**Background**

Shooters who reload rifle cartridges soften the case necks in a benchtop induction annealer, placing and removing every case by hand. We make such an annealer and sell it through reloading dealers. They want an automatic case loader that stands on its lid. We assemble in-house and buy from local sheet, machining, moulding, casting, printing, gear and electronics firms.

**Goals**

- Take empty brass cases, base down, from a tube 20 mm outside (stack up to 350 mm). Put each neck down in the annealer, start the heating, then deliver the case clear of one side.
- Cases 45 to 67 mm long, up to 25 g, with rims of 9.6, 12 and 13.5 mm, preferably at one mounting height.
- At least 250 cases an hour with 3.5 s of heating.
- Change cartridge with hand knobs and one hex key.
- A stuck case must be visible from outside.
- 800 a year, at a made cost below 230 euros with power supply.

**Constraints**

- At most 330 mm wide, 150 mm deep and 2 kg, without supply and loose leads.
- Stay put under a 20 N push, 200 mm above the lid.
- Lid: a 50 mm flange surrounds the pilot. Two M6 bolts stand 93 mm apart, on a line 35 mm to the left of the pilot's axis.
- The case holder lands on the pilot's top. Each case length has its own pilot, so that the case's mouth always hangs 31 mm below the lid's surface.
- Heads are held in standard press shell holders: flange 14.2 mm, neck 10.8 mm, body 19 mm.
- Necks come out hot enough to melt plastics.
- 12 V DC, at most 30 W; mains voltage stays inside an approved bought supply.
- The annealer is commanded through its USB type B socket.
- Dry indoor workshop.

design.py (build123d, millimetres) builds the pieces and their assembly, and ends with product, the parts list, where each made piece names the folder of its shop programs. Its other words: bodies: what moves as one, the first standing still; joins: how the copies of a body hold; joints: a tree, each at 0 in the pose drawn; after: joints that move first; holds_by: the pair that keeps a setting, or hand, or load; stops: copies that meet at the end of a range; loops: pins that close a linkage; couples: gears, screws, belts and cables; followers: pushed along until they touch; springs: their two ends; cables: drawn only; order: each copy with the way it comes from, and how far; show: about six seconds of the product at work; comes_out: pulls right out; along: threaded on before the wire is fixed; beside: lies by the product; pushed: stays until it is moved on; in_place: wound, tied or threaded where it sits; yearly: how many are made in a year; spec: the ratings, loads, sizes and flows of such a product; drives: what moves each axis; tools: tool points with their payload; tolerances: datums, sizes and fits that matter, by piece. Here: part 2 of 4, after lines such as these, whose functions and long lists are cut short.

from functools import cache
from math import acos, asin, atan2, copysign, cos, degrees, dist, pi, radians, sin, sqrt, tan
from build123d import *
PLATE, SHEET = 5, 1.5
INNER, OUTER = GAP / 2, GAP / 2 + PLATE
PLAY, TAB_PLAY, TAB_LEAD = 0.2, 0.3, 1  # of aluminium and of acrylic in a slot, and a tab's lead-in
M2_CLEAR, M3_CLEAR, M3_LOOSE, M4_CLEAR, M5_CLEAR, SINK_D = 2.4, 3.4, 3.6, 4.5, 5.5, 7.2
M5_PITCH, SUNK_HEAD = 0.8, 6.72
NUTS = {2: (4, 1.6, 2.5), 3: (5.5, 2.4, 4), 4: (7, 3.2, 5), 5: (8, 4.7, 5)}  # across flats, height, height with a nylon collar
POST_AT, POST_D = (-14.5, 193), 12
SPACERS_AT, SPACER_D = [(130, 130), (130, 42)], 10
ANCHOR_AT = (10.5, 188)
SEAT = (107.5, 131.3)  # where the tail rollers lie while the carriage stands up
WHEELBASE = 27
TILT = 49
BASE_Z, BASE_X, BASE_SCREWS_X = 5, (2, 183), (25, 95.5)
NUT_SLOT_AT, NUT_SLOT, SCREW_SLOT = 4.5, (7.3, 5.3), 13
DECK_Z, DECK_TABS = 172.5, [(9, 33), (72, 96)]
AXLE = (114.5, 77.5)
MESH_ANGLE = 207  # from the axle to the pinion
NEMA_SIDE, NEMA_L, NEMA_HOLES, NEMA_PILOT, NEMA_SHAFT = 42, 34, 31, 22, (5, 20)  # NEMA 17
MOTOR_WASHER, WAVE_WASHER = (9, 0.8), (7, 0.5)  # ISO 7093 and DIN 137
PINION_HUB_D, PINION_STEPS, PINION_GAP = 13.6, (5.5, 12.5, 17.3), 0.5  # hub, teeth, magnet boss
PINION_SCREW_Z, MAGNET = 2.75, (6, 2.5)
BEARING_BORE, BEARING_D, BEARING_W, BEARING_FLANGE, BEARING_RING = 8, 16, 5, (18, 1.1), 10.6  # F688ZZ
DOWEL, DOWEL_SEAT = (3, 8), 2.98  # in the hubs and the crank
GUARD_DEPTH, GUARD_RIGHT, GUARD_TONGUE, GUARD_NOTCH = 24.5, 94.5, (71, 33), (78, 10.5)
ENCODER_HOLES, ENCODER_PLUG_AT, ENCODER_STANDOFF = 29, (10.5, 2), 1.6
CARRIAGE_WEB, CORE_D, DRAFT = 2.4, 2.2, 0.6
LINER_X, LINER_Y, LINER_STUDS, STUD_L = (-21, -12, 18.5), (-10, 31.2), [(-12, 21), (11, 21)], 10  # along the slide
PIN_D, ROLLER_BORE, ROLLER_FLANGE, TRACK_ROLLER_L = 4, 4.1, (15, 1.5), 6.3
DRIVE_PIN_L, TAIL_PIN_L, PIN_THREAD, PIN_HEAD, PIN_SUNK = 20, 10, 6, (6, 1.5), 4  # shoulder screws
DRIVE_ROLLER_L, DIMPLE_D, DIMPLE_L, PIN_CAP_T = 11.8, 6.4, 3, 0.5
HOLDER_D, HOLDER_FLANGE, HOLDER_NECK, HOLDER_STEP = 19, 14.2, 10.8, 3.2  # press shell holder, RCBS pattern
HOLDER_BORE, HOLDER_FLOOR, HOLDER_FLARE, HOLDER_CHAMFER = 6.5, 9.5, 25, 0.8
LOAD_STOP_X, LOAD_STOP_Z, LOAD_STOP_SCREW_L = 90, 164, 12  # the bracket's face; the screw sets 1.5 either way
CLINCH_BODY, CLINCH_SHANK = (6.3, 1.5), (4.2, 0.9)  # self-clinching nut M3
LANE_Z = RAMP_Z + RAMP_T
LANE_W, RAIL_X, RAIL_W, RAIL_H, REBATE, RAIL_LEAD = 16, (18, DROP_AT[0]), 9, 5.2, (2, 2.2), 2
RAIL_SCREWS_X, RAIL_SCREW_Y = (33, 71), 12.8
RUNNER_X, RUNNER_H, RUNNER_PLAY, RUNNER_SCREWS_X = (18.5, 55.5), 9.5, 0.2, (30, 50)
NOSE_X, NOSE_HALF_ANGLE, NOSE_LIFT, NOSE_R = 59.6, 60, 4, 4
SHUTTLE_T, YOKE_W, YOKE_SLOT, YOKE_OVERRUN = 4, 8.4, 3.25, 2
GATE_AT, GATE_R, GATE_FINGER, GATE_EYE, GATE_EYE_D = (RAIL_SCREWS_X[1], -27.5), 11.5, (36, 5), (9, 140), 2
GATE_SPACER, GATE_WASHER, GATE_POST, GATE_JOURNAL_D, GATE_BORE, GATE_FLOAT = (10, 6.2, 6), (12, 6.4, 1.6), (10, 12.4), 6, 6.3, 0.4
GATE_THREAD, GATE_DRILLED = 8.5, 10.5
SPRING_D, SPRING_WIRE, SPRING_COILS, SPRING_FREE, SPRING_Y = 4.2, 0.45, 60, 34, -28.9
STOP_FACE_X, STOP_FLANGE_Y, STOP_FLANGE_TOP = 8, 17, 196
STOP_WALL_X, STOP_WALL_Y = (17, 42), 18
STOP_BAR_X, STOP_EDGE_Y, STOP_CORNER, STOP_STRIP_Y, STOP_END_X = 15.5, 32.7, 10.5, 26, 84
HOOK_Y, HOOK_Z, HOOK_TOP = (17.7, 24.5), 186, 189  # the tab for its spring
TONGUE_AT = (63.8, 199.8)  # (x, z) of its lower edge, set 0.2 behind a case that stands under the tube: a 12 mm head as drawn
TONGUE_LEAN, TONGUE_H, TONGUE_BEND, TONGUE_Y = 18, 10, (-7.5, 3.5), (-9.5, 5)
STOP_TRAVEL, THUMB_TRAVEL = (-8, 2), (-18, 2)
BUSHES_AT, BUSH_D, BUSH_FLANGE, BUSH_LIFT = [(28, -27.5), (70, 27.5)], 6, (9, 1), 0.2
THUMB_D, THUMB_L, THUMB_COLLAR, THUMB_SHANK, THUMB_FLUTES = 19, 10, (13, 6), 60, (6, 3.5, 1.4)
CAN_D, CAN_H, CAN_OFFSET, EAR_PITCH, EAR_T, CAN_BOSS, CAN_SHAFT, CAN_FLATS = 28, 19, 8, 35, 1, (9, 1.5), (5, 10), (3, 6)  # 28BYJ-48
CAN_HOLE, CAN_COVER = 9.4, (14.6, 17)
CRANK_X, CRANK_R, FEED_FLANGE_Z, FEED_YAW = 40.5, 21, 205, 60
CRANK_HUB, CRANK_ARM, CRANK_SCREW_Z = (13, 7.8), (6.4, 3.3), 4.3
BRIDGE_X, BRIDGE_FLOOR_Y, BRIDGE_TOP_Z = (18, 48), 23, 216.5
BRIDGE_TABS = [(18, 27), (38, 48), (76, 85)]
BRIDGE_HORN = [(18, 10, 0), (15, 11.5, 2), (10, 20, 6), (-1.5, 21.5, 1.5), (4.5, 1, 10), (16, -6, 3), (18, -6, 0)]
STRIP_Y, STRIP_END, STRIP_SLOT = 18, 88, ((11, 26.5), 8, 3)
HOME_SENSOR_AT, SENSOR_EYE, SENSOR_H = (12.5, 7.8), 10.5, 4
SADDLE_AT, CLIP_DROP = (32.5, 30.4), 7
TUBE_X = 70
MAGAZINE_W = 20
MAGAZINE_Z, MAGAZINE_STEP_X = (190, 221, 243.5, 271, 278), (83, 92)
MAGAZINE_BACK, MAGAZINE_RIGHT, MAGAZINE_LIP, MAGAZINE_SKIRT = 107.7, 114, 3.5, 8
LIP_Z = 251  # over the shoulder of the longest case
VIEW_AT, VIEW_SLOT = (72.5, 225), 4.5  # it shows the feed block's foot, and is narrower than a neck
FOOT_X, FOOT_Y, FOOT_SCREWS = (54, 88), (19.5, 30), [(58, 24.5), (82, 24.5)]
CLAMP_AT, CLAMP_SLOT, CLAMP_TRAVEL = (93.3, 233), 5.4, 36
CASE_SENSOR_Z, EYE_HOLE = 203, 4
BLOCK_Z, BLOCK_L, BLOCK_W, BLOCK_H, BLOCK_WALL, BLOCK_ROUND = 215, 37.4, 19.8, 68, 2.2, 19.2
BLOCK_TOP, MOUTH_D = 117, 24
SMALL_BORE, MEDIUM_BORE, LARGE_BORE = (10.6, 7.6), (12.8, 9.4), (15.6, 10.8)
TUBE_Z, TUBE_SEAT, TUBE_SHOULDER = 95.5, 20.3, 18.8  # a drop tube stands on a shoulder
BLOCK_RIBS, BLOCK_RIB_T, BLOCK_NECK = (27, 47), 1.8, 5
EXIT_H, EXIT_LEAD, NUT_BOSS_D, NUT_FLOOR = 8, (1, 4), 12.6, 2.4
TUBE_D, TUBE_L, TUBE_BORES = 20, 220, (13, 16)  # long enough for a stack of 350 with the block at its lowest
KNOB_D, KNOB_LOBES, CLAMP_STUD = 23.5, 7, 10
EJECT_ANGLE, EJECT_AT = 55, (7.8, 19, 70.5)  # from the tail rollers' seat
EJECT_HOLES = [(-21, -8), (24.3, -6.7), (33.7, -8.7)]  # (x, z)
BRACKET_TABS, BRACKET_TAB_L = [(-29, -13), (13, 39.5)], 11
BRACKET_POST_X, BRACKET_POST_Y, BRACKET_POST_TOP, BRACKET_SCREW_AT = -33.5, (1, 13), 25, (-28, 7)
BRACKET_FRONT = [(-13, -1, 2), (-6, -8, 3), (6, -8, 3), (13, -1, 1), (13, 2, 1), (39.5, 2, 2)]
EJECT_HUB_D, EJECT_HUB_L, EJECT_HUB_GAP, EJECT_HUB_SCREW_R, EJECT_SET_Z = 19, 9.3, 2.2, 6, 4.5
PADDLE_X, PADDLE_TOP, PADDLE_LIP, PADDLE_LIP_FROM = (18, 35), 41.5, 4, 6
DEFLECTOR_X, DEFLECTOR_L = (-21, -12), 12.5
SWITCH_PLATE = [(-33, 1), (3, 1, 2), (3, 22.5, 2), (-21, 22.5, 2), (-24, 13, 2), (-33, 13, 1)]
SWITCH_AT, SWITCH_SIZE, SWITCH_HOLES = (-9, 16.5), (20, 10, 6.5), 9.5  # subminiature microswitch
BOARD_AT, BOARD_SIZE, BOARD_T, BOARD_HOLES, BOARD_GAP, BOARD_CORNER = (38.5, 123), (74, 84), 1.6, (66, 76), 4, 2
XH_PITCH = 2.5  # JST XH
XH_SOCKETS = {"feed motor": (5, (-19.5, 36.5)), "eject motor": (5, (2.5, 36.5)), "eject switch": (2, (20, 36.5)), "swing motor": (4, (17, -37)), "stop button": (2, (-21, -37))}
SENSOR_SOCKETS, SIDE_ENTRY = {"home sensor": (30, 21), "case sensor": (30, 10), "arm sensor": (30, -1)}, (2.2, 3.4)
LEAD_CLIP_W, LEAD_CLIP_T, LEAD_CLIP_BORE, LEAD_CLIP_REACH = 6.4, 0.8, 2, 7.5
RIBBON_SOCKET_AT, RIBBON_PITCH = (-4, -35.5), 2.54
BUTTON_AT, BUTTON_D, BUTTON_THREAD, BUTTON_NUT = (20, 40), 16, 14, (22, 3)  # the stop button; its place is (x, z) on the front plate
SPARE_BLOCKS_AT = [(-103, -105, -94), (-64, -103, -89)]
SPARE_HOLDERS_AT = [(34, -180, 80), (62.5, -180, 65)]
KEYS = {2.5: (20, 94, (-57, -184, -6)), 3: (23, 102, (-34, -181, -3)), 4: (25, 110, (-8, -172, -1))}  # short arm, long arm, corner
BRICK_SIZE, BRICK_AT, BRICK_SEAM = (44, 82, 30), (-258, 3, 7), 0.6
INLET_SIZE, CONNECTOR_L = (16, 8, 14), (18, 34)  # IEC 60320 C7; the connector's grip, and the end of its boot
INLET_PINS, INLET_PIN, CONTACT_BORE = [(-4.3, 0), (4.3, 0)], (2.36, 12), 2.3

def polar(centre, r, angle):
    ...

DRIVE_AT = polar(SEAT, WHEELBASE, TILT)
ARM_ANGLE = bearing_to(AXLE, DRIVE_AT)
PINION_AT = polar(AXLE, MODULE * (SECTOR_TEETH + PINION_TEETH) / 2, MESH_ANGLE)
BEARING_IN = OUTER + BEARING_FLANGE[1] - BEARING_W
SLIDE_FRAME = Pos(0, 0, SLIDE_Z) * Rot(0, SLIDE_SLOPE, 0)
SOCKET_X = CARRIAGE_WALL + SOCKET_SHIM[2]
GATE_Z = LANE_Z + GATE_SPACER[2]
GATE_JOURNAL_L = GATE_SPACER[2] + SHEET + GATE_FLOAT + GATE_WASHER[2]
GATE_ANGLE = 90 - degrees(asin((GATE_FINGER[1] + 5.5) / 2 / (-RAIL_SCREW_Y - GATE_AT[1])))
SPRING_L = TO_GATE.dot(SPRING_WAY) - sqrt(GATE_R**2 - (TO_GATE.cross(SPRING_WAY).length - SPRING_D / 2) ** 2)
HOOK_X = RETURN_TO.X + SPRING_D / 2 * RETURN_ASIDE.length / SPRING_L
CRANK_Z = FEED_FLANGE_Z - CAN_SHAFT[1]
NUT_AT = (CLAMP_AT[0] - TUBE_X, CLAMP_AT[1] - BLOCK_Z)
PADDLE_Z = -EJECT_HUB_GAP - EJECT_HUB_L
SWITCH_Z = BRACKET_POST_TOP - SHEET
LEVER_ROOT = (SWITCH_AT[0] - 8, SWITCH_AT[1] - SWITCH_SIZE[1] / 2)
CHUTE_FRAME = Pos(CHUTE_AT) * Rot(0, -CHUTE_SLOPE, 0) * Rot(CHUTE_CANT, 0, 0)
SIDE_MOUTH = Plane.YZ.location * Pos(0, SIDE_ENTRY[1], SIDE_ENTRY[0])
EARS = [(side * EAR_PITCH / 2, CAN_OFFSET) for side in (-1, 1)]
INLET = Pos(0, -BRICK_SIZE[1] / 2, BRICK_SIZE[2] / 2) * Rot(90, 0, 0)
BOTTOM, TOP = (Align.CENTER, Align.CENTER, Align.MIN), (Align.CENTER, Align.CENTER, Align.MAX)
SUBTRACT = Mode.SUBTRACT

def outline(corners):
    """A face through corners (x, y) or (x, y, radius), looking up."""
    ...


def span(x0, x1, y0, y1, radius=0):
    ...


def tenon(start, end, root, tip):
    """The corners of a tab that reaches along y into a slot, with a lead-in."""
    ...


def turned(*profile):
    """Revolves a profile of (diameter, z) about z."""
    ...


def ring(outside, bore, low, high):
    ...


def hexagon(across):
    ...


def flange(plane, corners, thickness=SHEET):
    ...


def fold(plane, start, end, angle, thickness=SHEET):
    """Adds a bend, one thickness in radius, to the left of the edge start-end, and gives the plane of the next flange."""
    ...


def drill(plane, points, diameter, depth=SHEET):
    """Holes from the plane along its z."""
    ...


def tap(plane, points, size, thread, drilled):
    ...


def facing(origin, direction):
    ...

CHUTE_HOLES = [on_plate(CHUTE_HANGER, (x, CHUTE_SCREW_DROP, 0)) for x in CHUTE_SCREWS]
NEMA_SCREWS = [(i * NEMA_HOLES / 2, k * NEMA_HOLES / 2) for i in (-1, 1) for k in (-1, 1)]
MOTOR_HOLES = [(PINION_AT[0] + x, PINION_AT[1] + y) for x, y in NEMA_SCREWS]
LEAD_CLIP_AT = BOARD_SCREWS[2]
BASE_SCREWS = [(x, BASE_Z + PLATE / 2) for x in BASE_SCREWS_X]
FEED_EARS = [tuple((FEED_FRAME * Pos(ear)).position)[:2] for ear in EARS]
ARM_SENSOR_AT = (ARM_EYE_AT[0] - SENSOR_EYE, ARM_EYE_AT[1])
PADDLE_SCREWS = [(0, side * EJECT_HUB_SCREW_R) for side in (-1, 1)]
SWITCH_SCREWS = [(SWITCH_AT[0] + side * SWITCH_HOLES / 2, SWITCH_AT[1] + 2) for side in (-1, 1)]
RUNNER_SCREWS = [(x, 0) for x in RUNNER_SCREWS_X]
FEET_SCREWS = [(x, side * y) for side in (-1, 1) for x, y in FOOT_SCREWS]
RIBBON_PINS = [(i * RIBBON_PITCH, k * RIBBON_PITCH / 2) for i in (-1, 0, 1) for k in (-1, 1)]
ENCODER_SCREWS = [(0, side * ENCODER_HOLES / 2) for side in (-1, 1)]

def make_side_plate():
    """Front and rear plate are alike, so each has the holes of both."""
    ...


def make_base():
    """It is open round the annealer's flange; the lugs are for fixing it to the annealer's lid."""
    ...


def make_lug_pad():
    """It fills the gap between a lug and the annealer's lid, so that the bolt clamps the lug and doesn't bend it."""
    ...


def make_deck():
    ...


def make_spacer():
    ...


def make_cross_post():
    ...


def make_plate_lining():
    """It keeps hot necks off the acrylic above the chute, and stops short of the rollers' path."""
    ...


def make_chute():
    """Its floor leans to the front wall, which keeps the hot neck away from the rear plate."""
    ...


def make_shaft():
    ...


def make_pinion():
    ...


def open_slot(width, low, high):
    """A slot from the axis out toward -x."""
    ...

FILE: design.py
@cache
def make_case_stop():
    """It slides on the ramp, round the rails. Its tongue, just above the crank, strips the next case off the returning shuttle;
    it leans back, so that a falling case can't land on it. The hand screw sets it to the case's head."""
    (wall_left, wall_right), (hook_front, hook_rear), (low, high), (step_y, end_y) = STOP_WALL_X, HOOK_Y, TONGUE_BEND, TONGUE_Y
    bend = 2 * SHEET
    back, front, hook, floor = STOP_FACE_X + bend, -STOP_WALL_Y - bend, HOOK_X + bend, LANE_Z + bend
    crease = polar((TONGUE_AT[0] - wall_left, TONGUE_AT[1] - floor), -bend, TONGUE_LEAN)
    bottom, top = (polar(crease, reach, 90 + TONGUE_LEAN) for reach in TONGUE_BEND)
    step, end = step_y + STOP_WALL_Y - SHEET, end_y + STOP_WALL_Y - SHEET
    with BuildPart() as part:
        flange(Plane.XY, [(back, STOP_CORNER - STOP_EDGE_Y), (back + STOP_CORNER, -STOP_EDGE_Y, 2), (wall_right, -STOP_EDGE_Y, 2), (wall_right, front), (STOP_BAR_X, front),
                          (STOP_BAR_X, STOP_STRIP_Y, 1), (hook, STOP_STRIP_Y), (hook, hook_front), (STOP_END_X, hook_front, 2), (STOP_END_X, STOP_EDGE_Y, 2), (back, STOP_EDGE_Y, 2)])
        with BuildSketch():
            with Locations([(x - sum(STOP_TRAVEL) / 2, y) for x, y in BUSHES_AT]):
                SlotCenterToCenter(STOP_TRAVEL[1] - STOP_TRAVEL[0], BUSH_D + PLAY)
        extrude(amount=SHEET, mode=SUBTRACT)
        face = fold(Plane.XY, (back, -STOP_FLANGE_Y), (back, STOP_FLANGE_Y), 90)
        flange(face, [(0, 0), (2 * STOP_FLANGE_Y, 0), (2 * STOP_FLANGE_Y, STOP_FLANGE_TOP - floor, 3), (0, STOP_FLANGE_TOP - floor, 3)])
        tab = fold(Plane.XY, (hook, hook_front), (hook, hook_rear), 90)
        flange(tab, [(0, 0), (hook_rear - hook_front, 0), (hook_rear - hook_front, HOOK_TOP - floor, 1), (0, HOOK_TOP - floor, 1)])
        drill(tab, [((hook_rear - hook_front) / 2, HOOK_Z - floor)], GATE_EYE_D)
        wall = fold(Plane.XY, (wall_left, front), (wall_right, front), 90)
        flange(wall, [(0, 0), (wall_right - wall_left, 0), (wall_right - wall_left, bottom[1], 2), bottom, top, (0, top[1], 3)])
        tongue = fold(wall, top, bottom, -90)
        flange(tongue, [(0, 0), (high - low, 0), (high - low, step, 1), (high, step, 1), (high, end, 1), (high - TONGUE_H, end, 1), (high - TONGUE_H, step, 1), (0, SHEET)])
    return part.part


@cache
def make_bush():
    """It stands on the ramp, and leaves the case stop free to slide."""
    height = SHEET + BUSH_LIFT
    with BuildPart() as part:
        turned((M3_CLEAR, 0), (BUSH_D - 0.6, 0), (BUSH_D, 0.3), (BUSH_D, height), (BUSH_FLANGE[0], height), (BUSH_FLANGE[0], height + BUSH_FLANGE[1]), (M3_CLEAR, height + BUSH_FLANGE[1]))
    return part.part


@cache
def make_rail():
    """Its origin is the middle of the lane; turned end for end, it serves on the other side. Its chamfer leads a dropping case in."""
    middle, half, inner = sum(RAIL_X) / 2, (RAIL_X[1] - RAIL_X[0]) / 2, LANE_W / 2
    with BuildPart() as part:
        extrude(span(-half, half, inner, inner + RAIL_W), RAIL_H)
        chamfer(part.edges().filter_by(Axis.X).group_by(Axis.Z)[-1].sort_by(Axis.Y)[0], RAIL_LEAD)
        extrude(span(-half, half, inner, inner + REBATE[0]), REBATE[1], mode=SUBTRACT)
        drill(Plane.XY, [(x - middle, RAIL_SCREW_Y) for x in RAIL_SCREWS_X], M3_CLEAR, RAIL_H)
    return part.part


def nose(half):
    """The corners of a V that centres the case."""
    tip = NOSE_X + half / tan(radians(NOSE_HALF_ANGLE))
    return [(tip, -half), (NOSE_X, 0, NOSE_R), (tip, half)]


@cache
def make_runner():
    """Its nose passes over the shell holder, and bears on the case above and below the gate, so that the case can't tip."""
    half = LANE_W / 2 - RUNNER_PLAY
    with BuildPart() as part:
        extrude(outline([(RUNNER_X[0], -half), *nose(half), (RUNNER_X[0], half)]), RUNNER_H)
        extrude(span(RUNNER_X[1], TUBE_X, -LANE_W, LANE_W), NOSE_LIFT, mode=SUBTRACT)
        extrude(span(*RUNNER_X, -half - REBATE[0], half + REBATE[0]), REBATE[1] - RUNNER_PLAY)
        drill(Plane.XY, RUNNER_SCREWS, 3, RUNNER_H)
    return part.part


@cache
def make_shuttle():
    """The next case rides on its back; the crank's pin runs in its cross slot."""
    half, x = LANE_W / 2 - RUNNER_PLAY, CRANK_X - CRANK_R
    left, right, end = x - YOKE_W / 2, x + YOKE_W / 2, CRANK_R + YOKE_OVERRUN + YOKE_W / 2
    with BuildPart() as part:
        with BuildSketch():
            add(outline([(left, -half, 2), *nose(half), (right, half, 4), (right, end, 3), (left, end, 3)]))
            SlotCenterPoint((x, CRANK_R / 2), (x, -YOKE_OVERRUN), YOKE_SLOT, mode=SUBTRACT)
        extrude(amount=SHUTTLE_T)
        with Locations([(u, v, SHUTTLE_T) for u, v in RUNNER_SCREWS]):
            CounterSinkHole(M3_CLEAR / 2, SINK_D / 2, counter_sink_angle=90)
    return part.part


@cache
def make_gate():
    """It holds the case against the shuttle's nose while a full tube drags on its mouth. The finger reaches across the lane, so that the nose
    takes it over before its tip can snap past the case. x runs along the finger."""
    length, width = GATE_FINGER
    with BuildPart() as part:
        with BuildSketch() as sketch:
            Circle(GATE_R)
            SlotCenterPoint(((length - width / 2) / 2, 0), (0, 0), width)
            fillet([v for v in sketch.vertices() if 0 < v.X < GATE_R], 1)
        extrude(amount=SHEET)
        drill(Plane.XY, [(0, 0)], GATE_BORE)
        drill(Plane.XY, [polar((0, 0), GATE_EYE[0], GATE_EYE[1] - GATE_ANGLE)], GATE_EYE_D)
    return part.part


@cache
def make_gate_post():
    """A screw from below draws its journal down on the ramp, which leaves the gate its float."""
    head, journal, top = GATE_POST[0], GATE_JOURNAL_L, GATE_JOURNAL_L + GATE_POST[1]
    with BuildPart() as part:
        turned((0, 0), (GATE_JOURNAL_D - 0.6, 0), (GATE_JOURNAL_D, 0.3), (GATE_JOURNAL_D, journal), (head, journal), (head, top - 0.5), (head - 1, top), (0, top))
        tap(Plane.XY, [(0, 0)], 3, GATE_THREAD, GATE_DRILLED)
    return part.part


@cache
def make_gate_spring():
    with BuildPart() as part:
        ring(SPRING_D, SPRING_D - 2 * SPRING_WIRE, 0, SPRING_L)
    return part.part


# ================================================================ Feed motor, bridge and magazine

@cache
def make_crank():
    (hub_d, hub_l), (width, thickness) = CRANK_HUB, CRANK_ARM
    with BuildPart() as part:
        with BuildSketch() as sketch:
            Circle(hub_d / 2)
            SlotCenterPoint((-CRANK_R / 2, 0), (0, 0), width)
            fillet([v for v in sketch.vertices() if -hub_d / 2 < v.X < 0], 3.5)
        extrude(amount=thickness)
        Cylinder(hub_d / 2, hub_l, align=BOTTOM)
        drill(Plane.XY, [(0, 0)], CAN_SHAFT[0], hub_l)
        drill(Plane.XY, [(-CRANK_R, 0)], DOWEL_SEAT, thickness)
        drill(facing((0, 0, CRANK_SCREW_Z), (1, 0, 0)), [(0, 0)], 3, hub_d)
    return part.part


@cache
def make_bridge():
    """A hat section: the motor sits on its floor, the magazine on the strips of its brims."""
    (left, right), rise = BRIDGE_X, BRIDGE_TOP_Z - FEED_FLANGE_Z
    brims, wall_h, brim_y, edge = Plane.XY.offset(rise), rise - 3 * SHEET, BRIDGE_FLOOR_Y + 3 * SHEET, INNER - PLAY
    tabs = [corner for x0, x1 in reversed(BRIDGE_TABS) for corner in tenon(x1, x0, edge, OUTER)]
    strip = [(right + SHEET, brim_y), (right + SHEET, STRIP_Y, 1), (STRIP_END, STRIP_Y, 1), (STRIP_END, edge), *tabs]
    tail = [(0, edge, 7), (0, STRIP_Y, 7), (left - SHEET, STRIP_Y, 1), (left - SHEET, brim_y)]
    with BuildPart() as part:
        flange(Plane.XY, [(left, -BRIDGE_FLOOR_Y), (right, -BRIDGE_FLOOR_Y), (right, BRIDGE_FLOOR_Y), (left, BRIDGE_FLOOR_Y), *BRIDGE_HORN])
        for side, (start, end) in ((1, (left, right)), (-1, (right, left))):
            wall = fold(Plane.XY, (start, side * BRIDGE_FLOOR_Y), (end, side * BRIDGE_FLOOR_Y), 90)
            flange(wall, [(0, 0), (right - left, 0), (right - left, wall_h), (0, wall_h)])
            fold(wall, (0, wall_h), (right - left, wall_h), -90)
        flange(brims, strip + tail)
        flange(brims, [(x, -y, *r) for x, y, *r in strip[:-1] + [(left, brim_y)]])
        with BuildSketch(brims):
            with Locations(STRIP_SLOT[0]):
                SlotOverall(*STRIP_SLOT[1:])
        extrude(amount=SHEET, mode=SUBTRACT)
        drill(Plane.XY, [(CRANK_X, 0)], CAN_HOLE)
        drill(Plane.XY, [*FEED_EARS, HOME_SENSOR_AT], M3_CLEAR)
        drill(brims, [*FEET_SCREWS, SADDLE_AT], M3_CLEAR)
    return part.part


@cache
def make_magazine():
    """A channel with a three-sided nose; x and z are the machine's."""
    half, (bottom, nose_low, step, nose_high, top) = MAGAZINE_W / 2, MAGAZINE_Z
    facet = 2 * (half - SHEET) * tan(radians(22.5))
    crease, lip_x, foot_z, foot_y = TUBE_X - facet / 2, MAGAZINE_BACK - SHEET, BRIDGE_TOP_Z + 2 * SHEET, half + 2 * SHEET
    heel, wall, nose_h = crease + SHEET, Plane.XZ.offset(half), nose_high - nose_low
    with BuildPart() as part:
        flange(wall, [(crease, nose_low), (heel, nose_low), (heel, foot_z), (FOOT_X[1] + 2, foot_z), (FOOT_X[1] + 2, bottom, 3), (MAGAZINE_RIGHT, bottom, 3), (MAGAZINE_RIGHT, step, 1), (lip_x, step), (lip_x, top),
                      (MAGAZINE_STEP_X[1], top, 6), (MAGAZINE_STEP_X[0], nose_high, 6), (crease, nose_high)])
        side = fold(wall, (crease, nose_low), (crease, nose_high), -45)
        flange(side, [(-MAGAZINE_SKIRT, 0), (nose_h, 0), (nose_h, facet), (-MAGAZINE_SKIRT, facet)])
        nose = fold(side, (-MAGAZINE_SKIRT, facet), (nose_h, facet), -45)
        flange(nose, [(0, 0), (nose_h + MAGAZINE_SKIRT, 0), (nose_h + MAGAZINE_SKIRT, facet / 2), (0, facet / 2)])
        lip = fold(wall, (lip_x, top), (lip_x, LIP_Z), -90)
        flange(lip, [(0, 0), (top - LIP_Z, 0), (top - LIP_Z, MAGAZINE_LIP), (0, MAGAZINE_LIP)])
        fold(wall, (FOOT_X[1], foot_z), (heel, foot_z), 90)
        flange(Plane.XY.offset(BRIDGE_TOP_Z), [(heel, -foot_y), (FOOT_X[1], -foot_y), (FOOT_X[1], -FOOT_Y[1], 2), (FOOT_X[0], -FOOT_Y[1], 2), (FOOT_X[0], -FOOT_Y[0], 2), (heel, -FOOT_Y[0], 2)])
        mirror(about=Plane.XZ)
        drill(Plane.XY.offset(BRIDGE_TOP_Z), FEET_SCREWS, M3_LOOSE)
        with BuildSketch(wall):
            SlotCenterPoint((CLAMP_AT[0], CLAMP_AT[1] + CLAMP_TRAVEL / 2), CLAMP_AT, CLAMP_SLOT)
            SlotCenterPoint((VIEW_AT[0], VIEW_AT[1] + CLAMP_TRAVEL / 2), VIEW_AT, VIEW_SLOT)
        extrude(amount=SHEET, mode=SUBTRACT)
        drill(wall.offset(-MAGAZINE_W - SHEET), [(SEAT[0], CASE_SENSOR_Z)], EYE_HOLE)
        # The sensor's screw, and in the front wall the way for its key
        drill(wall.offset(-MAGAZINE_W - SHEET), [(SEAT[0] - SENSOR_EYE, CASE_SENSOR_Z)], M3_CLEAR, MAGAZINE_W + 2 * SHEET)
    return part.part


# ================================================================ Feed blocks and drop tubes

def block_cores(bore, exit_w):
    """The foot of the bore with the lowest case's way out, and the rest of it with the socket for the tube."""
    (lead_w, lead_h), funnel, opening = EXIT_LEAD, BLOCK_H + BLOCK_NECK + 1, 2 * tan(radians(DRAFT))
    throat = EXIT_H + lead_h
    with BuildPart() as foot:
        # A lead over the exit, so that no rim or shoulder catches under its roof
        turned((0, EXIT_H), (bore + 2 * lead_w, EXIT_H), (bore, throat), (0, throat))
        extrude(span(0, BLOCK_L + 1, -exit_w / 2, exit_w / 2), throat, taper=DRAFT, mode=Mode.INTERSECT)
        extrude(span(0, BLOCK_L + 1, -exit_w / 2, exit_w / 2), EXIT_H, taper=DRAFT)
        turned((0, 0), (bore + opening * throat, 0), (bore, throat), (0, throat))
    with BuildPart() as socket:
        turned((0, throat), (bore, throat), (bore + opening * (BLOCK_H - throat), BLOCK_H), (TUBE_SHOULDER - opening * (TUBE_Z - funnel), funnel), (TUBE_SHOULDER, TUBE_Z),
               (TUBE_SEAT, TUBE_Z), (TUBE_SEAT + opening * (BLOCK_TOP - TUBE_Z), BLOCK_TOP), (0, BLOCK_TOP))
    return foot.part, socket.part


def nut_pocket():
    half = BLOCK_W / 2
    return Solid.extrude_taper(Plane.XZ.offset(half - NUT_FLOOR) * Pos(NUT_AT) * hexagon(NUTS[5][0] + PLAY), (0, half, 0), -DRAFT)


def feed_block(bore, exit_w):
    """A tube with a ribbed fin that fills the magazine and holds the clamp's nut. It is set with the lowest case's mouth halfway up the exit."""
    half, inside, rib = BLOCK_W / 2, BLOCK_L - BLOCK_WALL, BLOCK_RIB_T
    floors, roofs = [EXIT_H + BLOCK_WALL, *[z + rib for z in BLOCK_RIBS]], [*BLOCK_RIBS, BLOCK_H - BLOCK_WALL]
    with BuildPart() as part:
        extrude(Plane.XZ * outline([(0, -1), (BLOCK_L, -1), (BLOCK_L, BLOCK_H, 1.5), (0, BLOCK_H)]), half, both=True, taper=DRAFT)
        plan = [(1, half - 2), (6, half), (BLOCK_L - 1, half), (BLOCK_L, half - 1)]
        extrude(outline(plan + [(x, -y) for x, y in reversed(plan)]), BLOCK_TOP, mode=Mode.INTERSECT)
        for low, high in [(-1, EXIT_H), *zip(floors, roofs)]:
            pocket = Solid.extrude_taper(Plane.XZ.offset(-half) * span(-1, inside, low, high), (0, BLOCK_WALL / 2 - half, 0), DRAFT)
            add([pocket, pocket.mirror(Plane.XZ)], mode=SUBTRACT)
        turned((0, 0), (BLOCK_ROUND, 0), (BLOCK_ROUND, BLOCK_H), (MOUTH_D, BLOCK_H + BLOCK_NECK), (MOUTH_D, BLOCK_TOP), (0, BLOCK_TOP))
        with BuildSketch(Plane.XZ):
            with Locations(NUT_AT):
                Circle(NUT_BOSS_D / 2)
        extrude(amount=half, taper=DRAFT)
        add(nut_pocket(), mode=SUBTRACT)
        drill(Plane.XZ, [NUT_AT], M5_CLEAR, half)
        add(block_cores(bore, exit_w), mode=SUBTRACT)
    return part.part


@cache
def make_feed_block():
    return feed_block(*MEDIUM_BORE)


@cache
def make_small_feed_block():
    return feed_block(*SMALL_BORE)


@cache
def make_large_feed_block():
    return feed_block(*LARGE_BORE)


@cache
def make_small_tube():
    with BuildPart() as part:
        ring(TUBE_D, TUBE_BORES[0], 0, TUBE_L)
    return part.part


@cache
def make_large_tube():
    with BuildPart() as part:
        ring(TUBE_D, TUBE_BORES[1], 0, TUBE_L)
    return part.part


# ================================================================ Ejector

@cache
def make_ejector_bracket():
    """Two tabs hang on the rear plate; the post carries the switch plate."""
    base, back, (front, rear) = Plane.XY.offset(-SHEET), INNER - EJECT_AT[1] - 2 * SHEET, BRACKET_POST_Y
    left, post_h, lip = BRACKET_POST_X, BRACKET_POST_TOP - 3 * SHEET, BRACKET_SCREW_AT[0] + 5 - BRACKET_POST_X
    relief = BRACKET_TABS[0][0] - SHEET
    with BuildPart() as part:
        flange(base, [(left, front), *BRACKET_FRONT, (BRACKET_TABS[1][1], back), (relief, back), (relief, rear), (left, rear)])
        for start, end in BRACKET_TABS:
            tab = fold(base, (start, back), (end, back), -90)
            flange(tab, [(0, 0), (end - start, 0), (end - start, BRACKET_TAB_L, 3), (0, BRACKET_TAB_L, 3)])
        post = fold(base, (left, front), (left, rear), 90)
        flange(post, [(0, 0), (rear - front, 0), (rear - front, post_h), (0, post_h)])
        top = fold(post, (0, post_h), (rear - front, post_h), 90)
        flange(top, [(0, 0), (rear - front, 0), (rear - front, lip, 3), (0, lip, 3)])
        drill(base, [(0, 0)], CAN_HOLE)
        drill(base, EARS, M3_CLEAR)
        drill(Plane.XY.offset(SWITCH_Z), [BRACKET_SCREW_AT], M3_CLEAR)
        drill(Plane.XZ.offset(-back - 2 * SHEET), EJECT_HOLES, M3_LOOSE)
    return part.part


@cache
def make_switch_plate():
    """Its tab keeps a swept case off the motor's leads. Turned about its one screw, it sets the switch's travel."""
    (left, right), y = DEFLECTOR_X, SWITCH_PLATE[0][1]
    with BuildPart() as part:
        flange(Plane.XY, SWITCH_PLATE)
        tab = fold(Plane.XY, (right, y), (left, y), -90)
        flange(tab, [(0, 0), (right - left, 0), (right - left, DEFLECTOR_L, 1), (0, DEFLECTOR_L, 1)])
        drill(Plane.XY, [BRACKET_SCREW_AT], M3_CLEAR)
        drill(Plane.XY, SWITCH_SCREWS, M2_CLEAR)
    return part.part


@cache
def make_ejector_hub():
    with BuildPart() as part:
        turned((CAN_SHAFT[0], 0), (EJECT_HUB_D - 0.6, 0), (EJECT_HUB_D, 0.3), (EJECT_HUB_D, EJECT_HUB_L - 0.3), (EJECT_HUB_D - 0.6, EJECT_HUB_L),
               (CAN_SHAFT[0] + 0.6, EJECT_HUB_L), (CAN_SHAFT[0], EJECT_HUB_L - 0.3))
        drill(Plane.XY, PADDLE_SCREWS, 3, EJECT_HUB_L)
        drill(facing((0, 0, EJECT_SET_Z), (-1, 0, 0)), [(0, 0)], 3, EJECT_HUB_D)
    return part.part


@cache
def make_paddle():
    """The blade sweeps the case; its lip works the switch. z is the ejector's."""
    (inner, outer), base, y = PADDLE_X, Plane.XY.offset(PADDLE_Z - SHEET), -2 * SHEET
    width, low = outer - inner, PADDLE_Z + SHEET
    height, lip_from = PADDLE_TOP - low, PADDLE_LIP_FROM - low
    with BuildPart() as part:
        with BuildSketch(base):
            Circle(EJECT_HUB_D / 2)
            add(outline([(0, y), (0, -EJECT_HUB_D / 2), (outer, -EJECT_HUB_D / 2, 3), (outer, y)]))
        extrude(amount=SHEET)
        blade = fold(base, (inner, y), (outer, y), 90)
        flange(blade, [(0, 0), (width, 0), (width, height, 2), (0, height)])
        lip = fold(blade, (0, lip_from), (0, height), -90)
        flange(lip, [(0, 0), (height - lip_from, 0), (height - lip_from, PADDLE_LIP), (0, PADDLE_LIP)])
        drill(base, PADDLE_SCREWS, M3_CLEAR)
    return part.part


# ================================================================ Control board

def xh_pins(poles):
    return [((k - (poles - 1) / 2) * XH_PITCH, 0) for k in range(poles)]


@cache
def make_board():
    pins = [(x + u, y + v) for poles, (x, y) in XH_SOCKETS.values() for u, v in xh_pins(poles)]
    pins += [(x, y + u) for x, y in SENSOR_SOCKETS.values() for u, _ in xh_pins(3)]
    with BuildPart() as part:
        with BuildSketch():
            RectangleRounded(*BOARD_SIZE, BOARD_CORNER)
            with GridLocations(*BOARD_HOLES, 2, 2):
                Circle(1.6, mode=SUBTRACT)
            with Locations(pins + [(RIBBON_SOCKET_AT[0] + u, RIBBON_SOCKET_AT[1] + v) for u, v in RIBBON_PINS]):
                Circle(0.5, mode=SUBTRACT)
        extrude(amount=BOARD_T)
    return part.part


# ================================================================ Bought parts

def hex_key_socket(across, top, depth):
    extrude(Plane.XY.offset(top) * hexagon(across), -depth, mode=SUBTRACT)


def shank(size, length, top=0):
    return [(size, top), (size, 0.12 * size - length), (0.76 * size, -length), (0, -length)]


@cache
def make_cap_screw(size, length):
    """ISO 4762"""
    head, key = {2: (3.8, 1.5), 3: (5.5, 2.5)}[size]
    with BuildPart() as part:
        turned((0, size), (head - size / 6, size), (head, 0.9 * size), (head, 0), *shank(size, length))
        hex_key_socket(key, size, 0.55 * size)
    return part.part


@cache
def make_button_screw(size, length):
    """ISO 7380; with a flange from M4."""
    head, height, key, collar, collar_t = {3: (5.7, 1.65, 2, 5.7, 0.25), 4: (7.6, 2.2, 2.5, 9.4, 0.8), 5: (9.5, 2.75, 3, 11.8, 1)}[size]
    crown = 0.65 * key
    with BuildPart() as part:
        turned((0, collar_t), (collar, collar_t), (collar, 0), *shank(size, length))
        with BuildSketch(Plane.XZ):
            with BuildLine():
                RadiusArc((crown, height), (head / 2, collar_t), head * 0.6)
                Polyline((head / 2, collar_t), (0, collar_t), (0, height), (crown, height))
            make_face()
        revolve()
        hex_key_socket(key, height, 0.6 * height)
    return part.part


@cache
def make_motor_screw():
    """The washer spreads its load on the acrylic, and the wave washer keeps it up as the plate settles. z = 0 is the plate."""
    (washer_d, washer_t), (wave_d, wave_t) = MOTOR_WASHER, WAVE_WASHER
    with BuildPart() as part:
        turned((0, 0), (washer_d, 0), (washer_d, washer_t), (wave_d, washer_t), (wave_d, washer_t + wave_t), (0, washer_t + wave_t))
        with Locations((0, 0, washer_t + wave_t)):
            add(make_button_screw(3, 10))
    return part.part


@cache
def make_sunk_screw(length):
    """ISO 10642 M3"""
    with BuildPart() as part:
        turned((0, 0), (SUNK_HEAD, 0), *shank(3, length, -1.86))
        hex_key_socket(2, 0, 1.3)
    return part.part


@cache
def make_shoulder_screw(length):
    """z = 0 is the shoulder."""
    head, top = PIN_HEAD[0], length + PIN_HEAD[1]
    with BuildPart() as part:
        turned((0, top), (head, top), (head, length), (PIN_D - 0.02, length), (PIN_D - 0.02, 0), *shank(3, PIN_THREAD))
        hex_key_socket(2, top, 2)
    return part.part


@cache
def make_set_screw(size, length):
    """ISO 4026"""
    with BuildPart() as part:
        turned((0, 0), *shank(size, length))
        hex_key_socket(size / 2, 0, 0.5 * size)
    return part.part


@cache
def make_nut(size, locking=False):
    """ISO 4032, or ISO 10511 with its nylon collar."""
    across, height, overall = NUTS[size]
    with BuildPart() as part:
        extrude(hexagon(across), height)
        if locking:
            turned((0, height), (across - 0.4, height), (0.8 * across, overall), (0, overall))
        drill(Plane.XY, [(0, 0)], size, overall)
    return part.part


@cache
def make_clinch_nut():
    with BuildPart() as part:
        ring(CLINCH_BODY[0], 3, 0, CLINCH_BODY[1])
        ring(CLINCH_SHANK[0], 3, -CLINCH_SHANK[1], 0)
    return part.part

@cache
def make_stud():
    """Self-clinching, M3; z = 0 is its flush head."""
    with BuildPart() as part:
        turned((0, 0), *[(d, -z) for d, z in shank(3, STUD_L)])
    return part.part


@cache
def make_pin_cap():
    """Its peg is 0.05 larger than the pin's hexagon socket."""
    with BuildPart() as part:
        Cylinder(PIN_HEAD[0] / 2, PIN_CAP_T, align=BOTTOM)
        extrude(hexagon(2.05), -1.5)
    return part.part


@cache
def make_dowel(size, length):
    """ISO 2338"""
    with BuildPart() as part:
        Cylinder(size / 2, length, align=BOTTOM)
        chamfer(part.edges().filter_by(GeomType.CIRCLE), size / 10)
    return part.part


@cache
def make_ring(outside, bore, height):
    """Washers, plain spacers, ferrites and ties."""
    with BuildPart() as part:
        ring(outside, bore, 0, height)
    return part.part


@cache
def make_magnet():
    """Magnetised across its diameter."""
    with BuildPart() as part:
        Cylinder(MAGNET[0] / 2, MAGNET[1], align=BOTTOM)
    return part.part


@cache
def make_outer_ring():
    with BuildPart() as part:
        ring(BEARING_D, BEARING_RING + 0.1, 0, BEARING_W)
        ring(BEARING_FLANGE[0], BEARING_D, BEARING_W - BEARING_FLANGE[1], BEARING_W)
    return part.part


@cache
def make_swing_motor():
    with BuildPart() as part:
        extrude(span(-NEMA_SIDE / 2, NEMA_SIDE / 2, -NEMA_SIDE / 2, NEMA_SIDE / 2), -NEMA_L)
        chamfer(part.edges().filter_by(Axis.Z), 4)
        Cylinder(NEMA_PILOT / 2, 2, align=BOTTOM)
        drill(Plane.XY.offset(-8), [(0, 0)], NEMA_SHAFT[0] + 0.1, 10)
        drill(Plane.XY.offset(-4.5), NEMA_SCREWS, 3, 4.5)
    return part.part


@cache
def make_swing_motor_shaft():
    size, length = NEMA_SHAFT
    with BuildPart() as part:
        turned((0, -8), (size, -8), (size, length), (0, length))
        extrude(Plane.XY.offset(3) * span(size / 2 - 0.5, size, -size, size), length, mode=SUBTRACT)
    return part.part


@cache
def make_geared_motor():
    with BuildPart() as part:
        with Locations((0, CAN_OFFSET)):
            Cylinder(CAN_D / 2, CAN_H, align=BOTTOM)
        fillet(part.edges().sort_by(Axis.Z)[-1], 0.8)
        with BuildSketch():
            SlotCenterPoint((0, CAN_OFFSET), EARS[0], 7)
        extrude(amount=EAR_T)
        Cylinder(CAN_BOSS[0] / 2, CAN_BOSS[1], align=TOP)
        drill(Plane.XY, EARS, 4.2, EAR_T)
        drill(Plane.XY.offset(-CAN_BOSS[1]), [(0, 0)], CAN_SHAFT[0] + 0.1, CAN_BOSS[1] + 5)
    return part.part


@cache
def make_lead_cover():
    width, reach = CAN_COVER
    with BuildPart() as part:
        with BuildSketch(Plane.XY.offset(3.2)):
            add(span(-width / 2, width / 2, CAN_OFFSET, CAN_OFFSET + reach, 1))
            with Locations((0, CAN_OFFSET)):
                Circle(CAN_D / 2, mode=SUBTRACT)
        extrude(amount=CAN_H - 3.7)
    return part.part


@cache
def make_geared_motor_shaft():
    (size, length), (across, flats) = CAN_SHAFT, CAN_FLATS
    with BuildPart() as part:
        turned((0, -length), (size, -length), (size, 5), (0, 5))
        for side in (-1, 1):
            extrude(Plane.XY.offset(-length) * span(side * across / 2, side * size, -size, size), flats, mode=SUBTRACT)
    return part.part


@cache
def make_encoder():
    """A magnetic encoder module; z = 0 is the face of its two tapped standoffs."""
    board = -ENCODER_STANDOFF - BOARD_T
    with BuildPart() as part:
        extrude(Plane.XY.offset(board) * span(-7, 16, -18, 18, 1), BOARD_T)
        extrude(Plane.XY.offset(board) * span(-2.5, 2.5, -2, 2), -1.2)
        with Locations(ENCODER_SCREWS):
            Cylinder(2.8, ENCODER_STANDOFF, align=TOP)
        with Locations((*ENCODER_PLUG_AT, -ENCODER_STANDOFF)):
            Box(5, 7.6, 2.5, align=BOTTOM)
            with GridLocations(RIBBON_PITCH, RIBBON_PITCH, 2, 3):
                Box(0.64, 0.64, 8.5, align=BOTTOM)
        drill(Plane.XY.offset(board), ENCODER_SCREWS, 3, -board)
    return part.part


@cache
def make_ribbon_plug():
    with BuildPart() as part:
        Box(12.2, 6, 9, align=BOTTOM)
        with Locations((0, 0, 9)):
            Box(8.4, 6, 0.8, align=TOP, mode=SUBTRACT)
        with Locations(RIBBON_PINS):
            Box(0.6, 0.6, 6.5, align=BOTTOM, mode=SUBTRACT)
    return part.part


@cache
def make_ribbon_socket():
    with BuildPart() as part:
        Box(15.2, 8.9, 9, align=BOTTOM)
        with Locations((0, 0, 2.5)):
            Box(12.5, 6.4, 9, align=BOTTOM, mode=SUBTRACT)
        with Locations([(x, y, -3) for x, y in RIBBON_PINS]):
            Box(0.64, 0.64, 11.5, align=BOTTOM)
    return part.part


@cache
def make_xh_plug(poles):
    """JST XHP; z = 0 is the board, and the rib keys it."""
    half = (poles - 1) * XH_PITCH / 2 + 1.6
    with BuildPart() as part:
        extrude(Plane.XY.offset(2) * span(-half, half, -2.55, 1.55), 7.8)
        extrude(Plane.XY.offset(2) * span(-0.5, 0.5, 1.55, 2.35), 7.8)
        with Locations(xh_pins(poles)):
            Box(0.6, 0.6, 6.5, align=BOTTOM, mode=SUBTRACT)
    return part.part


def xh_shroud(poles):
    half = (poles - 1) * XH_PITCH / 2 + 2.45
    with BuildPart() as part:
        extrude(span(-half, half, -3.4, 2.35), 7)
        add(make_xh_plug(poles), mode=SUBTRACT)
        with Locations(xh_pins(poles)):
            Box(0.64, 0.64, 6.5, align=BOTTOM)
    return part.part


@cache
def make_xh_socket(poles):
    """JST XH, upright"""
    with BuildPart() as part:
        add(xh_shroud(poles))
        with Locations(xh_pins(poles)):
            Box(0.64, 0.64, 3.4, align=TOP)
    return part.part


@cache
def make_sensor_socket():
    """JST XH, side entry; it opens toward +x."""
    reach, height = SIDE_ENTRY
    with BuildPart() as part:
        add(SIDE_MOUTH * xh_shroud(3))
        with Locations([(0, y, height + 0.32) for y, _ in xh_pins(3)]):
            Box(0.64, 0.64, height + 3.7, align=TOP)
            Box(reach, 0.64, 0.64, align=(Align.MIN, Align.CENTER, Align.MAX))
    return part.part


@cache
def make_sensor():
    """A reflective light sensor; its screw is at the origin, and its eye looks along z from x = SENSOR_EYE."""
    with BuildPart() as part:
        extrude(span(-3.2, SENSOR_EYE + 2.5, -3.2, 3.2, 1), SENSOR_H)
        drill(Plane.XY, [(0, 0)], 3.2, SENSOR_H)
        drill(Plane.XY.offset(SENSOR_H - 0.5), [(SENSOR_EYE, 0)], 3, 0.5)
    return part.part


@cache
def make_switch():
    with BuildPart() as part:
        with Locations(SWITCH_AT):
            Box(*SWITCH_SIZE, align=BOTTOM)
        with Locations([(SWITCH_AT[0] + x, SWITCH_AT[1] + SWITCH_SIZE[1] / 2 + 1.5, SWITCH_SIZE[2] / 2) for x in (-8, 0, 8)]):
            Box(0.5, 3, 2.2)
        drill(Plane.XY, SWITCH_SCREWS, M2_CLEAR, SWITCH_SIZE[2])
    return part.part


@cache
def make_switch_lever():
    (root, face), tip = LEVER_ROOT, (PADDLE_X[0] - SHEET, SHEET + PADDLE_LIP)
    knee = (tip[0] - 3, tip[1])
    with BuildPart() as part:
        extrude(Plane.XY.offset(1.2) * outline([(root, face), (root, face - 1.5), knee, tip, (tip[0], tip[1] + 0.4), (knee[0], knee[1] + 0.4), (root + 2, face - 1.4), (root + 2, face)]), 4)
    return part.part


@cache
def make_stop_button():
    """Its mushroom head latches; z = 0 is the plate."""
    with BuildPart() as part:
        turned((0, 19), (20, 19), (24, 17), (24, 12), (14, 10), (14, 2), (20, 2), (20, 0), (BUTTON_D, 0), (BUTTON_D, -BUTTON_THREAD), (14, -BUTTON_THREAD), (14, -26), (0, -26))
        with Locations((-3, 0, -26), (3, 0, -26)):
            Box(0.6, 2.8, 5, align=TOP)
    return part.part


@cache
def make_cable_clip():
    with BuildPart() as part:
        extrude(span(-3, 9, -2.7, 2.7), -1)
        extrude(span(6, 9, -1.5, 0.3), -4)
        with Locations(Pos(7.5, -0.6, -CLIP_DROP) * Rot(0, 90, 0)):
            Cylinder(3.5, 3)
            Cylinder(2.8, 3, mode=SUBTRACT)
        drill(Plane.XY.offset(-1), [(0, 0)], 3.2, 1)
    return part.part


@cache
def make_lead_clip():
    """A P-clip; the lead runs along x."""
    half, eye = LEAD_CLIP_W / 2, LEAD_CLIP_BORE / 2 + LEAD_CLIP_T
    with BuildPart() as part:
        extrude(outline([(-half, -half, 3), (half, -half, 3), (half, LEAD_CLIP_REACH), (-half, LEAD_CLIP_REACH)]), LEAD_CLIP_T)
        with Locations(Pos(0, LEAD_CLIP_REACH, eye) * Rot(0, 90, 0)):
            Cylinder(eye, LEAD_CLIP_W)
            Cylinder(LEAD_CLIP_BORE / 2, LEAD_CLIP_W, mode=SUBTRACT)
        drill(Plane.XY, [(0, 0)], 3.2, LEAD_CLIP_T)
    return part.part


def grip(diameter, flutes, radius, depth, low, height):
    """The fluted, round-edged head of a knob."""
    with BuildSketch(Plane.XY.offset(low)) as sketch:
        Circle(diameter / 2)
        with PolarLocations(diameter / 2 + radius - depth, flutes):
            Circle(radius, mode=SUBTRACT)
    extrude(sketch.sketch, height)
    revolve(Plane.XZ * outline([(0, low), (diameter / 2 + 0.1, low, 2), (diameter / 2 + 0.1, low + height, 2), (0, low + height)]), Axis.Z, mode=Mode.INTERSECT)


@cache
def make_thumb_knob():
    with BuildPart() as part:
        grip(THUMB_D, *THUMB_FLUTES, THUMB_COLLAR[1], THUMB_L)
        Cylinder(THUMB_COLLAR[0] / 2, THUMB_COLLAR[1], align=BOTTOM)
        add(make_thumb_screw(), mode=SUBTRACT)
    return part.part


@cache
def make_thumb_screw():
    """Its hexagon head is moulded into the knob."""
    with BuildPart() as part:
        turned((0, THUMB_COLLAR[1]), *shank(5, THUMB_SHANK, THUMB_COLLAR[1]))
        extrude(Plane.XY.offset(THUMB_COLLAR[1]) * hexagon(NUTS[5][0]), 3.5)
    return part.part


@cache
def make_lock_knob():
    with BuildPart() as part:
        grip(THUMB_D, *THUMB_FLUTES, 0, THUMB_L)
        drill(Plane.XY, [(0, 0)], 5, THUMB_L)
    return part.part


@cache
def make_clamp_knob():
    with BuildPart() as part:
        grip(KNOB_D, KNOB_LOBES, 7, 1.3, 4.5, 8)
        turned((0, 4.5), (13, 4.5), (12, 0), *shank(5, CLAMP_STUD))
    return part.part


@cache
def make_shell_holder(rim_d, rim_t, opening):
    step, top, edge = HOLDER_STEP, 4 * HOLDER_STEP, HOLDER_CHAMFER
    with BuildPart() as part:
        turned((HOLDER_BORE, 0), (HOLDER_FLANGE - 0.6, 0), (HOLDER_FLANGE, 0.3), (HOLDER_FLANGE, step), (HOLDER_NECK, step), (HOLDER_NECK, 2 * step), (HOLDER_D, 2 * step),
               (HOLDER_D, top - edge), (HOLDER_D - 2 * edge, top), (opening + 2 * edge, top), (opening, top - edge), (HOLDER_BORE, top - edge))
        open_slot(rim_d, HOLDER_FLOOR, HOLDER_FLOOR + rim_t)
        open_slot(opening, HOLDER_FLOOR, top)
        mouth = [(-2, opening / 2), polar((-2, opening / 2), HOLDER_D / 2, 180 - HOLDER_FLARE)]
        extrude(Plane.XY.offset(HOLDER_FLOOR) * outline(mouth + [(x, -y) for x, y in reversed(mouth)]), step + 1, mode=SUBTRACT)
    return part.part


@cache
def make_hex_key(across, ball_end=False):
    short, long, _ = KEYS[across]
    with BuildPart() as part:
        with BuildLine():
            FilletPolyline((0, -long), (0, 0), (-short, 0), radius=1.5 * across)
        sweep(Plane.XZ.offset(long) * hexagon(across))
        if ball_end:
            waste = [(0.3, 0), (0.6, 0.5, 0.4), (0.35, 1, 0.15), (0.6, 1.9), (1, 1.9), (1, 0)]
            revolve(Pos(0, -long) * outline([tuple(across * size for size in corner) for corner in waste]), Axis.Y, mode=SUBTRACT)
    return part.part


@cache
def make_brick():
    width, length, height = BRICK_SIZE
    with BuildPart() as part:
        Box(*BRICK_SIZE, align=BOTTOM)
        fillet(part.edges(), 3)
        with BuildSketch(Plane.XY.offset(height / 2)):
            Rectangle(width, length)
            RectangleRounded(width - 2 * BRICK_SEAM, length - 2 * BRICK_SEAM, 3 - BRICK_SEAM, mode=SUBTRACT)
        extrude(amount=BRICK_SEAM / 2, both=True, mode=SUBTRACT)
        with BuildSketch(Plane(INLET)):
            SlotOverall(*INLET_SIZE[:2])
        extrude(amount=-INLET_SIZE[2], mode=SUBTRACT)
        with Locations([INLET * Pos(*pin, -INLET_SIZE[2]) for pin in INLET_PINS]):
            Cylinder(INLET_PIN[0] / 2, INLET_PIN[1], align=BOTTOM)
    return part.part


@cache
def make_mains_connector():
    """IEC 60320 C7; z = 0 is the supply's face."""
    (width, height, depth), (grip_l, boot_end) = INLET_SIZE, CONNECTOR_L
    with BuildPart() as part:
        with BuildSketch():
            SlotOverall(width, height)
        extrude(amount=-depth)
        drill(Plane.XY.offset(-depth), INLET_PINS, CONTACT_BORE, depth)
        extrude(Plane.XZ * outline([(-10, 0), (10, 0), (10, 8, 8), (6, grip_l, 1), (-6, grip_l, 1), (-10, 8, 8)]), 6, both=True)
        turned((0, grip_l), (11, grip_l), (8, boot_end), (0, boot_end))
        with Locations([(0, 0, z) for z in range(grip_l + 2, boot_end - 1, 3)]):
            add(make_ring(12, 7, 1.2), mode=SUBTRACT)
    return part.part


@cache
def make_barrel_plug():
    """5.5 x 2.1; z = 0 is where the lead enters."""
    with BuildPart() as part:
        turned((0, 0), (5.5, 0), (7, 6), (9.5, 7), (9.5, 19), (5.5, 19), (5.5, 28.5), (2.1, 28.5), (2.1, 21), (0, 21))
        for z in (1, 2.6, 4.2):
            with Locations((0, 0, z)):
                add(make_ring(8, 4.8, 0.7), mode=SUBTRACT)
    return part.part


@cache
def make_mains_plug():
    """Europlug, EN 50075"""
    with BuildPart() as part:
        extrude(outline([(0, -4), (10, -5, 8), (24, -17.6, 5), (44, -17.6, 1), (44, 17.6, 1), (24, 17.6, 5), (10, 5, 8), (0, 4)]), 13.7)
        with Locations([Pos(44, y, 6.85) * Rot(0, 90, 0) for y in (-9.3, 9.3)]):
            Cylinder(2, 19, align=BOTTOM)
    return part.part


@cache
def make_usb_plug(width, height):
    with BuildPart() as part:
        extrude(outline([(0, -3), (10, -4), (12, -width / 2 - 2, 1), (36, -width / 2 - 2, 1), (36, width / 2 + 2, 1), (12, width / 2 + 2, 1), (10, 4), (0, 3)]), height + 3.5)
        extrude(Plane.XY.offset(1.75) * span(36, 48, -width / 2, width / 2), height)
        with Locations([(x, 0, z) for x in (26, 28.5, 31) for z in (0, height + 3.5)]):
            Box(1.2, width, 1, mode=SUBTRACT)
        with Locations([(x, y, 0) for x in (2.5, 5, 7.5) for y in (-3.6, 3.6)]):
            Box(1.2, 2, 2 * height + 8, mode=SUBTRACT)
    return part.part


# ================================================================ Assembly

FLIP = Rot(0, 180, 0)
FRONT, REAR = Pos(0, -OUTER, 0) * Rot(90, 0, 0), Pos(0, OUTER, 0) * Rot(90, 0, 0)  # z toward the viewer, from each plate's outer face
ARMS = [Pos(AXLE[0], 0, AXLE[1]) * Rot(90, 0, 0) * Rot(0, 0, ARM_ANGLE - 90) * side for side in (Pos(), FLIP)]
PINION_FRAME = FRONT * Pos(PINION_AT) * Rot(0, 0, MESH_ANGLE - 180)
ENCODER_FRAME = FRONT * Pos(*PINION_AT, GUARD_DEPTH - SHEET)
CARRIAGE_FRAME = Pos(DRIVE_AT[0], 0, DRIVE_AT[1]) * Rot(0, -TILT, 0)
STEM_FRAME, LINER_FRAME = CARRIAGE_FRAME * Rot(0, 90, 0), CARRIAGE_FRAME * SLIDE_FRAME
SOCKET_FRAME = STEM_FRAME * Pos(0, 0, SOCKET_X)
SPARE_HOLDERS = [Pos(x, y) * Rot(0, 0, turn) for x, y, turn in SPARE_HOLDERS_AT]
LOAD_STOP_FRAME = Pos(0, 0, LOAD_STOP_Z) * Rot(0, 90, 0)
DRIVE_PINS, TAIL_PINS = ([CARRIAGE_FRAME * Pos(x, 0, 0) * Rot(turn, 0, 0) for turn in (90, -90)] for x in (0, -WHEELBASE))
GATE_FRAME = Pos(*GATE_AT, GATE_Z)
CRANK_FRAME = Pos(CRANK_X, 0, CRANK_Z)
FLOOR_Z = FEED_FLANGE_Z - SHEET
HOME_SENSOR_FRAME = Pos(*HOME_SENSOR_AT, FLOOR_Z) * Rot(0, 0, degrees(atan2(-HOME_SENSOR_AT[1], CRANK_X - CRANK_R - HOME_SENSOR_AT[0]))) * Rot(180, 0, 0)
CASE_SENSOR_FRAME = Pos(SEAT[0] - SENSOR_EYE, MAGAZINE_W / 2 + SHEET + SENSOR_H, CASE_SENSOR_Z) * Rot(90, 0, 0)
ARM_SENSOR_FRAME = FRONT * Pos(*ARM_SENSOR_AT, -PLATE - SENSOR_H)
ANCHORS = [FRONT * Pos(ANCHOR_AT), REAR * Pos(ANCHOR_AT) * FLIP]
THUMB_FRAME = Pos(STOP_FACE_X - THUMB_SHANK, 0, POST_AT[1]) * Rot(0, -90, 0)
BLOCKS = [Pos(TUBE_X, (BLOCK_W - MAGAZINE_W) / 2, BLOCK_Z), *[Pos(x, y) * Rot(0, 0, turn) for x, y, turn in SPARE_BLOCKS_AT]]
BOARD_BACK = -PLATE - BOARD_GAP - BOARD_T
BOARD_FRAME = FRONT * Pos(*BOARD_AT, BOARD_BACK)
XH_FRAMES = {name: BOARD_FRAME * Pos(place) * FLIP for name, (_, place) in XH_SOCKETS.items()}
SENSOR_FRAMES = {name: BOARD_FRAME * Pos(place) * FLIP for name, place in SENSOR_SOCKETS.items()}
LEAD_CLIP_FRAME = FRONT * Pos(*LEAD_CLIP_AT, BOARD_BACK) * FLIP
RIBBON_FRAMES = [BOARD_FRAME * Pos(RIBBON_SOCKET_AT) * FLIP * Pos(0, 0, 2.5), ENCODER_FRAME * Pos(*ENCODER_PLUG_AT, 2.5 - ENCODER_STANDOFF) * Rot(0, 0, 90)]
TIE_AT = (2, -25, 187)
BRICK_FRAME = Pos(BRICK_AT[:2]) * Rot(0, 0, BRICK_AT[2])
BARREL_FRAME = Pos(-219, -156, 4.75) * Rot(0, 0, 203) * Rot(0, 90, 0)
MAINS_FRAME = Pos(-112, -45) * Rot(0, 0, 38)
USB_FRAMES = [Pos(-101, -242) * Rot(0, 0, 74), Pos(-283, -212) * Rot(0, 0, 92)]
FERRITES = [Pos(-161, -77, 6.5) * Rot(0, 0, 231) * Rot(0, 90, 0), Pos(-182, -278, 8) * Rot(0, 0, 180) * Rot(0, 90, 0)]


def heads(frame, points, z=0):
    """Places for screws and nuts that bear on a face which looks along the frame's z."""
    return [frame * Pos(x, y, z) for x, y in points]


def tails(frame, points, z=0):
    """The same, on a face which looks the other way."""
    return [place * FLIP for place in heads(frame, points, z)]


def connectors(poles):
    return [XH_FRAMES[name] for name, (count, _) in XH_SOCKETS.items() if count == poles]


if __name__ == "__main__":
    world, rods = Pos(), [POST_AT, *SPACERS_AT]
    nut, locknut = make_nut(3), make_nut(3, True)
    assembly = Compound(children=[
        *[place * make_side_plate() for place in (FRONT * Pos(0, 0, -PLATE), REAR)],  # Side plate
        Pos(0, 0, BASE_Z) * make_base(),  # Base-1
        *[place * make_lug_pad() for place in (Pos(0, 0, BASE_Z) * Rot(180, 0, 0), world)],  # Lug pad
        Pos(0, 0, DECK_Z) * make_deck(),  # Deck-1
        *[place * make_spacer() for place in heads(REAR, SPACERS_AT, PLATE)],  # Spacer
        REAR * Pos(*POST_AT, PLATE) * make_cross_post(),  # Cross post-1
        *[place * make_button_screw(5, 16) for place in heads(FRONT, rods) + tails(REAR, rods)],  # Frame screw
        *[place * make_button_screw(4, 16) for place in heads(FRONT, BASE_SCREWS) + tails(REAR, BASE_SCREWS)],  # Base screw
        *[place * Rot(0, 0, 90) * make_nut(4, True) for place in tails(FRONT, BASE_SCREWS, -PLATE - NUT_SLOT_AT) + heads(REAR, BASE_SCREWS, PLATE + NUT_SLOT_AT)],  # Base nut
        REAR * Pos(0, 0, PLATE) * make_plate_lining(),  # Plate lining-1
        CHUTE_FRAME * make_chute(),  # Chute-1
        *[place * make_cap_screw(3, 12) for place in tails(REAR, CHUTE_HOLES)],  # Chute screw
        *[place * locknut for place in heads(REAR, CHUTE_HOLES, PLATE + SHEET)],  # Chute nut

        FRONT * Pos(*PINION_AT, -PLATE) * make_swing_motor(),  # Swing motor-1
        PINION_FRAME * Pos(0, 0, -PLATE) * make_swing_motor_shaft(),  # Swing motor shaft-1
        *[place * make_motor_screw() for place in heads(FRONT, MOTOR_HOLES)],  # Motor screw
        PINION_FRAME * Pos(0, 0, PINION_GAP) * make_pinion(),  # Pinion-1
        PINION_FRAME * Pos(NEMA_SHAFT[0] / 2 - 0.5 + 4, 0, PINION_GAP + PINION_SCREW_Z) * Rot(0, 90, 0) * make_set_screw(3, 4),  # Pinion set screw-1
        PINION_FRAME * Pos(0, 0, PINION_GAP + PINION_STEPS[2] - MAGNET[1]) * make_magnet(),  # Encoder magnet-1
        *[side * Pos(0, 0, BEARING_IN) * make_outer_ring() for side in ARMS],  # Bearing outer ring
        *[side * Pos(0, 0, BEARING_IN) * make_ring(BEARING_RING, BEARING_BORE, BEARING_W) for side in ARMS],  # Bearing inner ring
        ARMS[0] * make_shaft(),  # Shaft-1
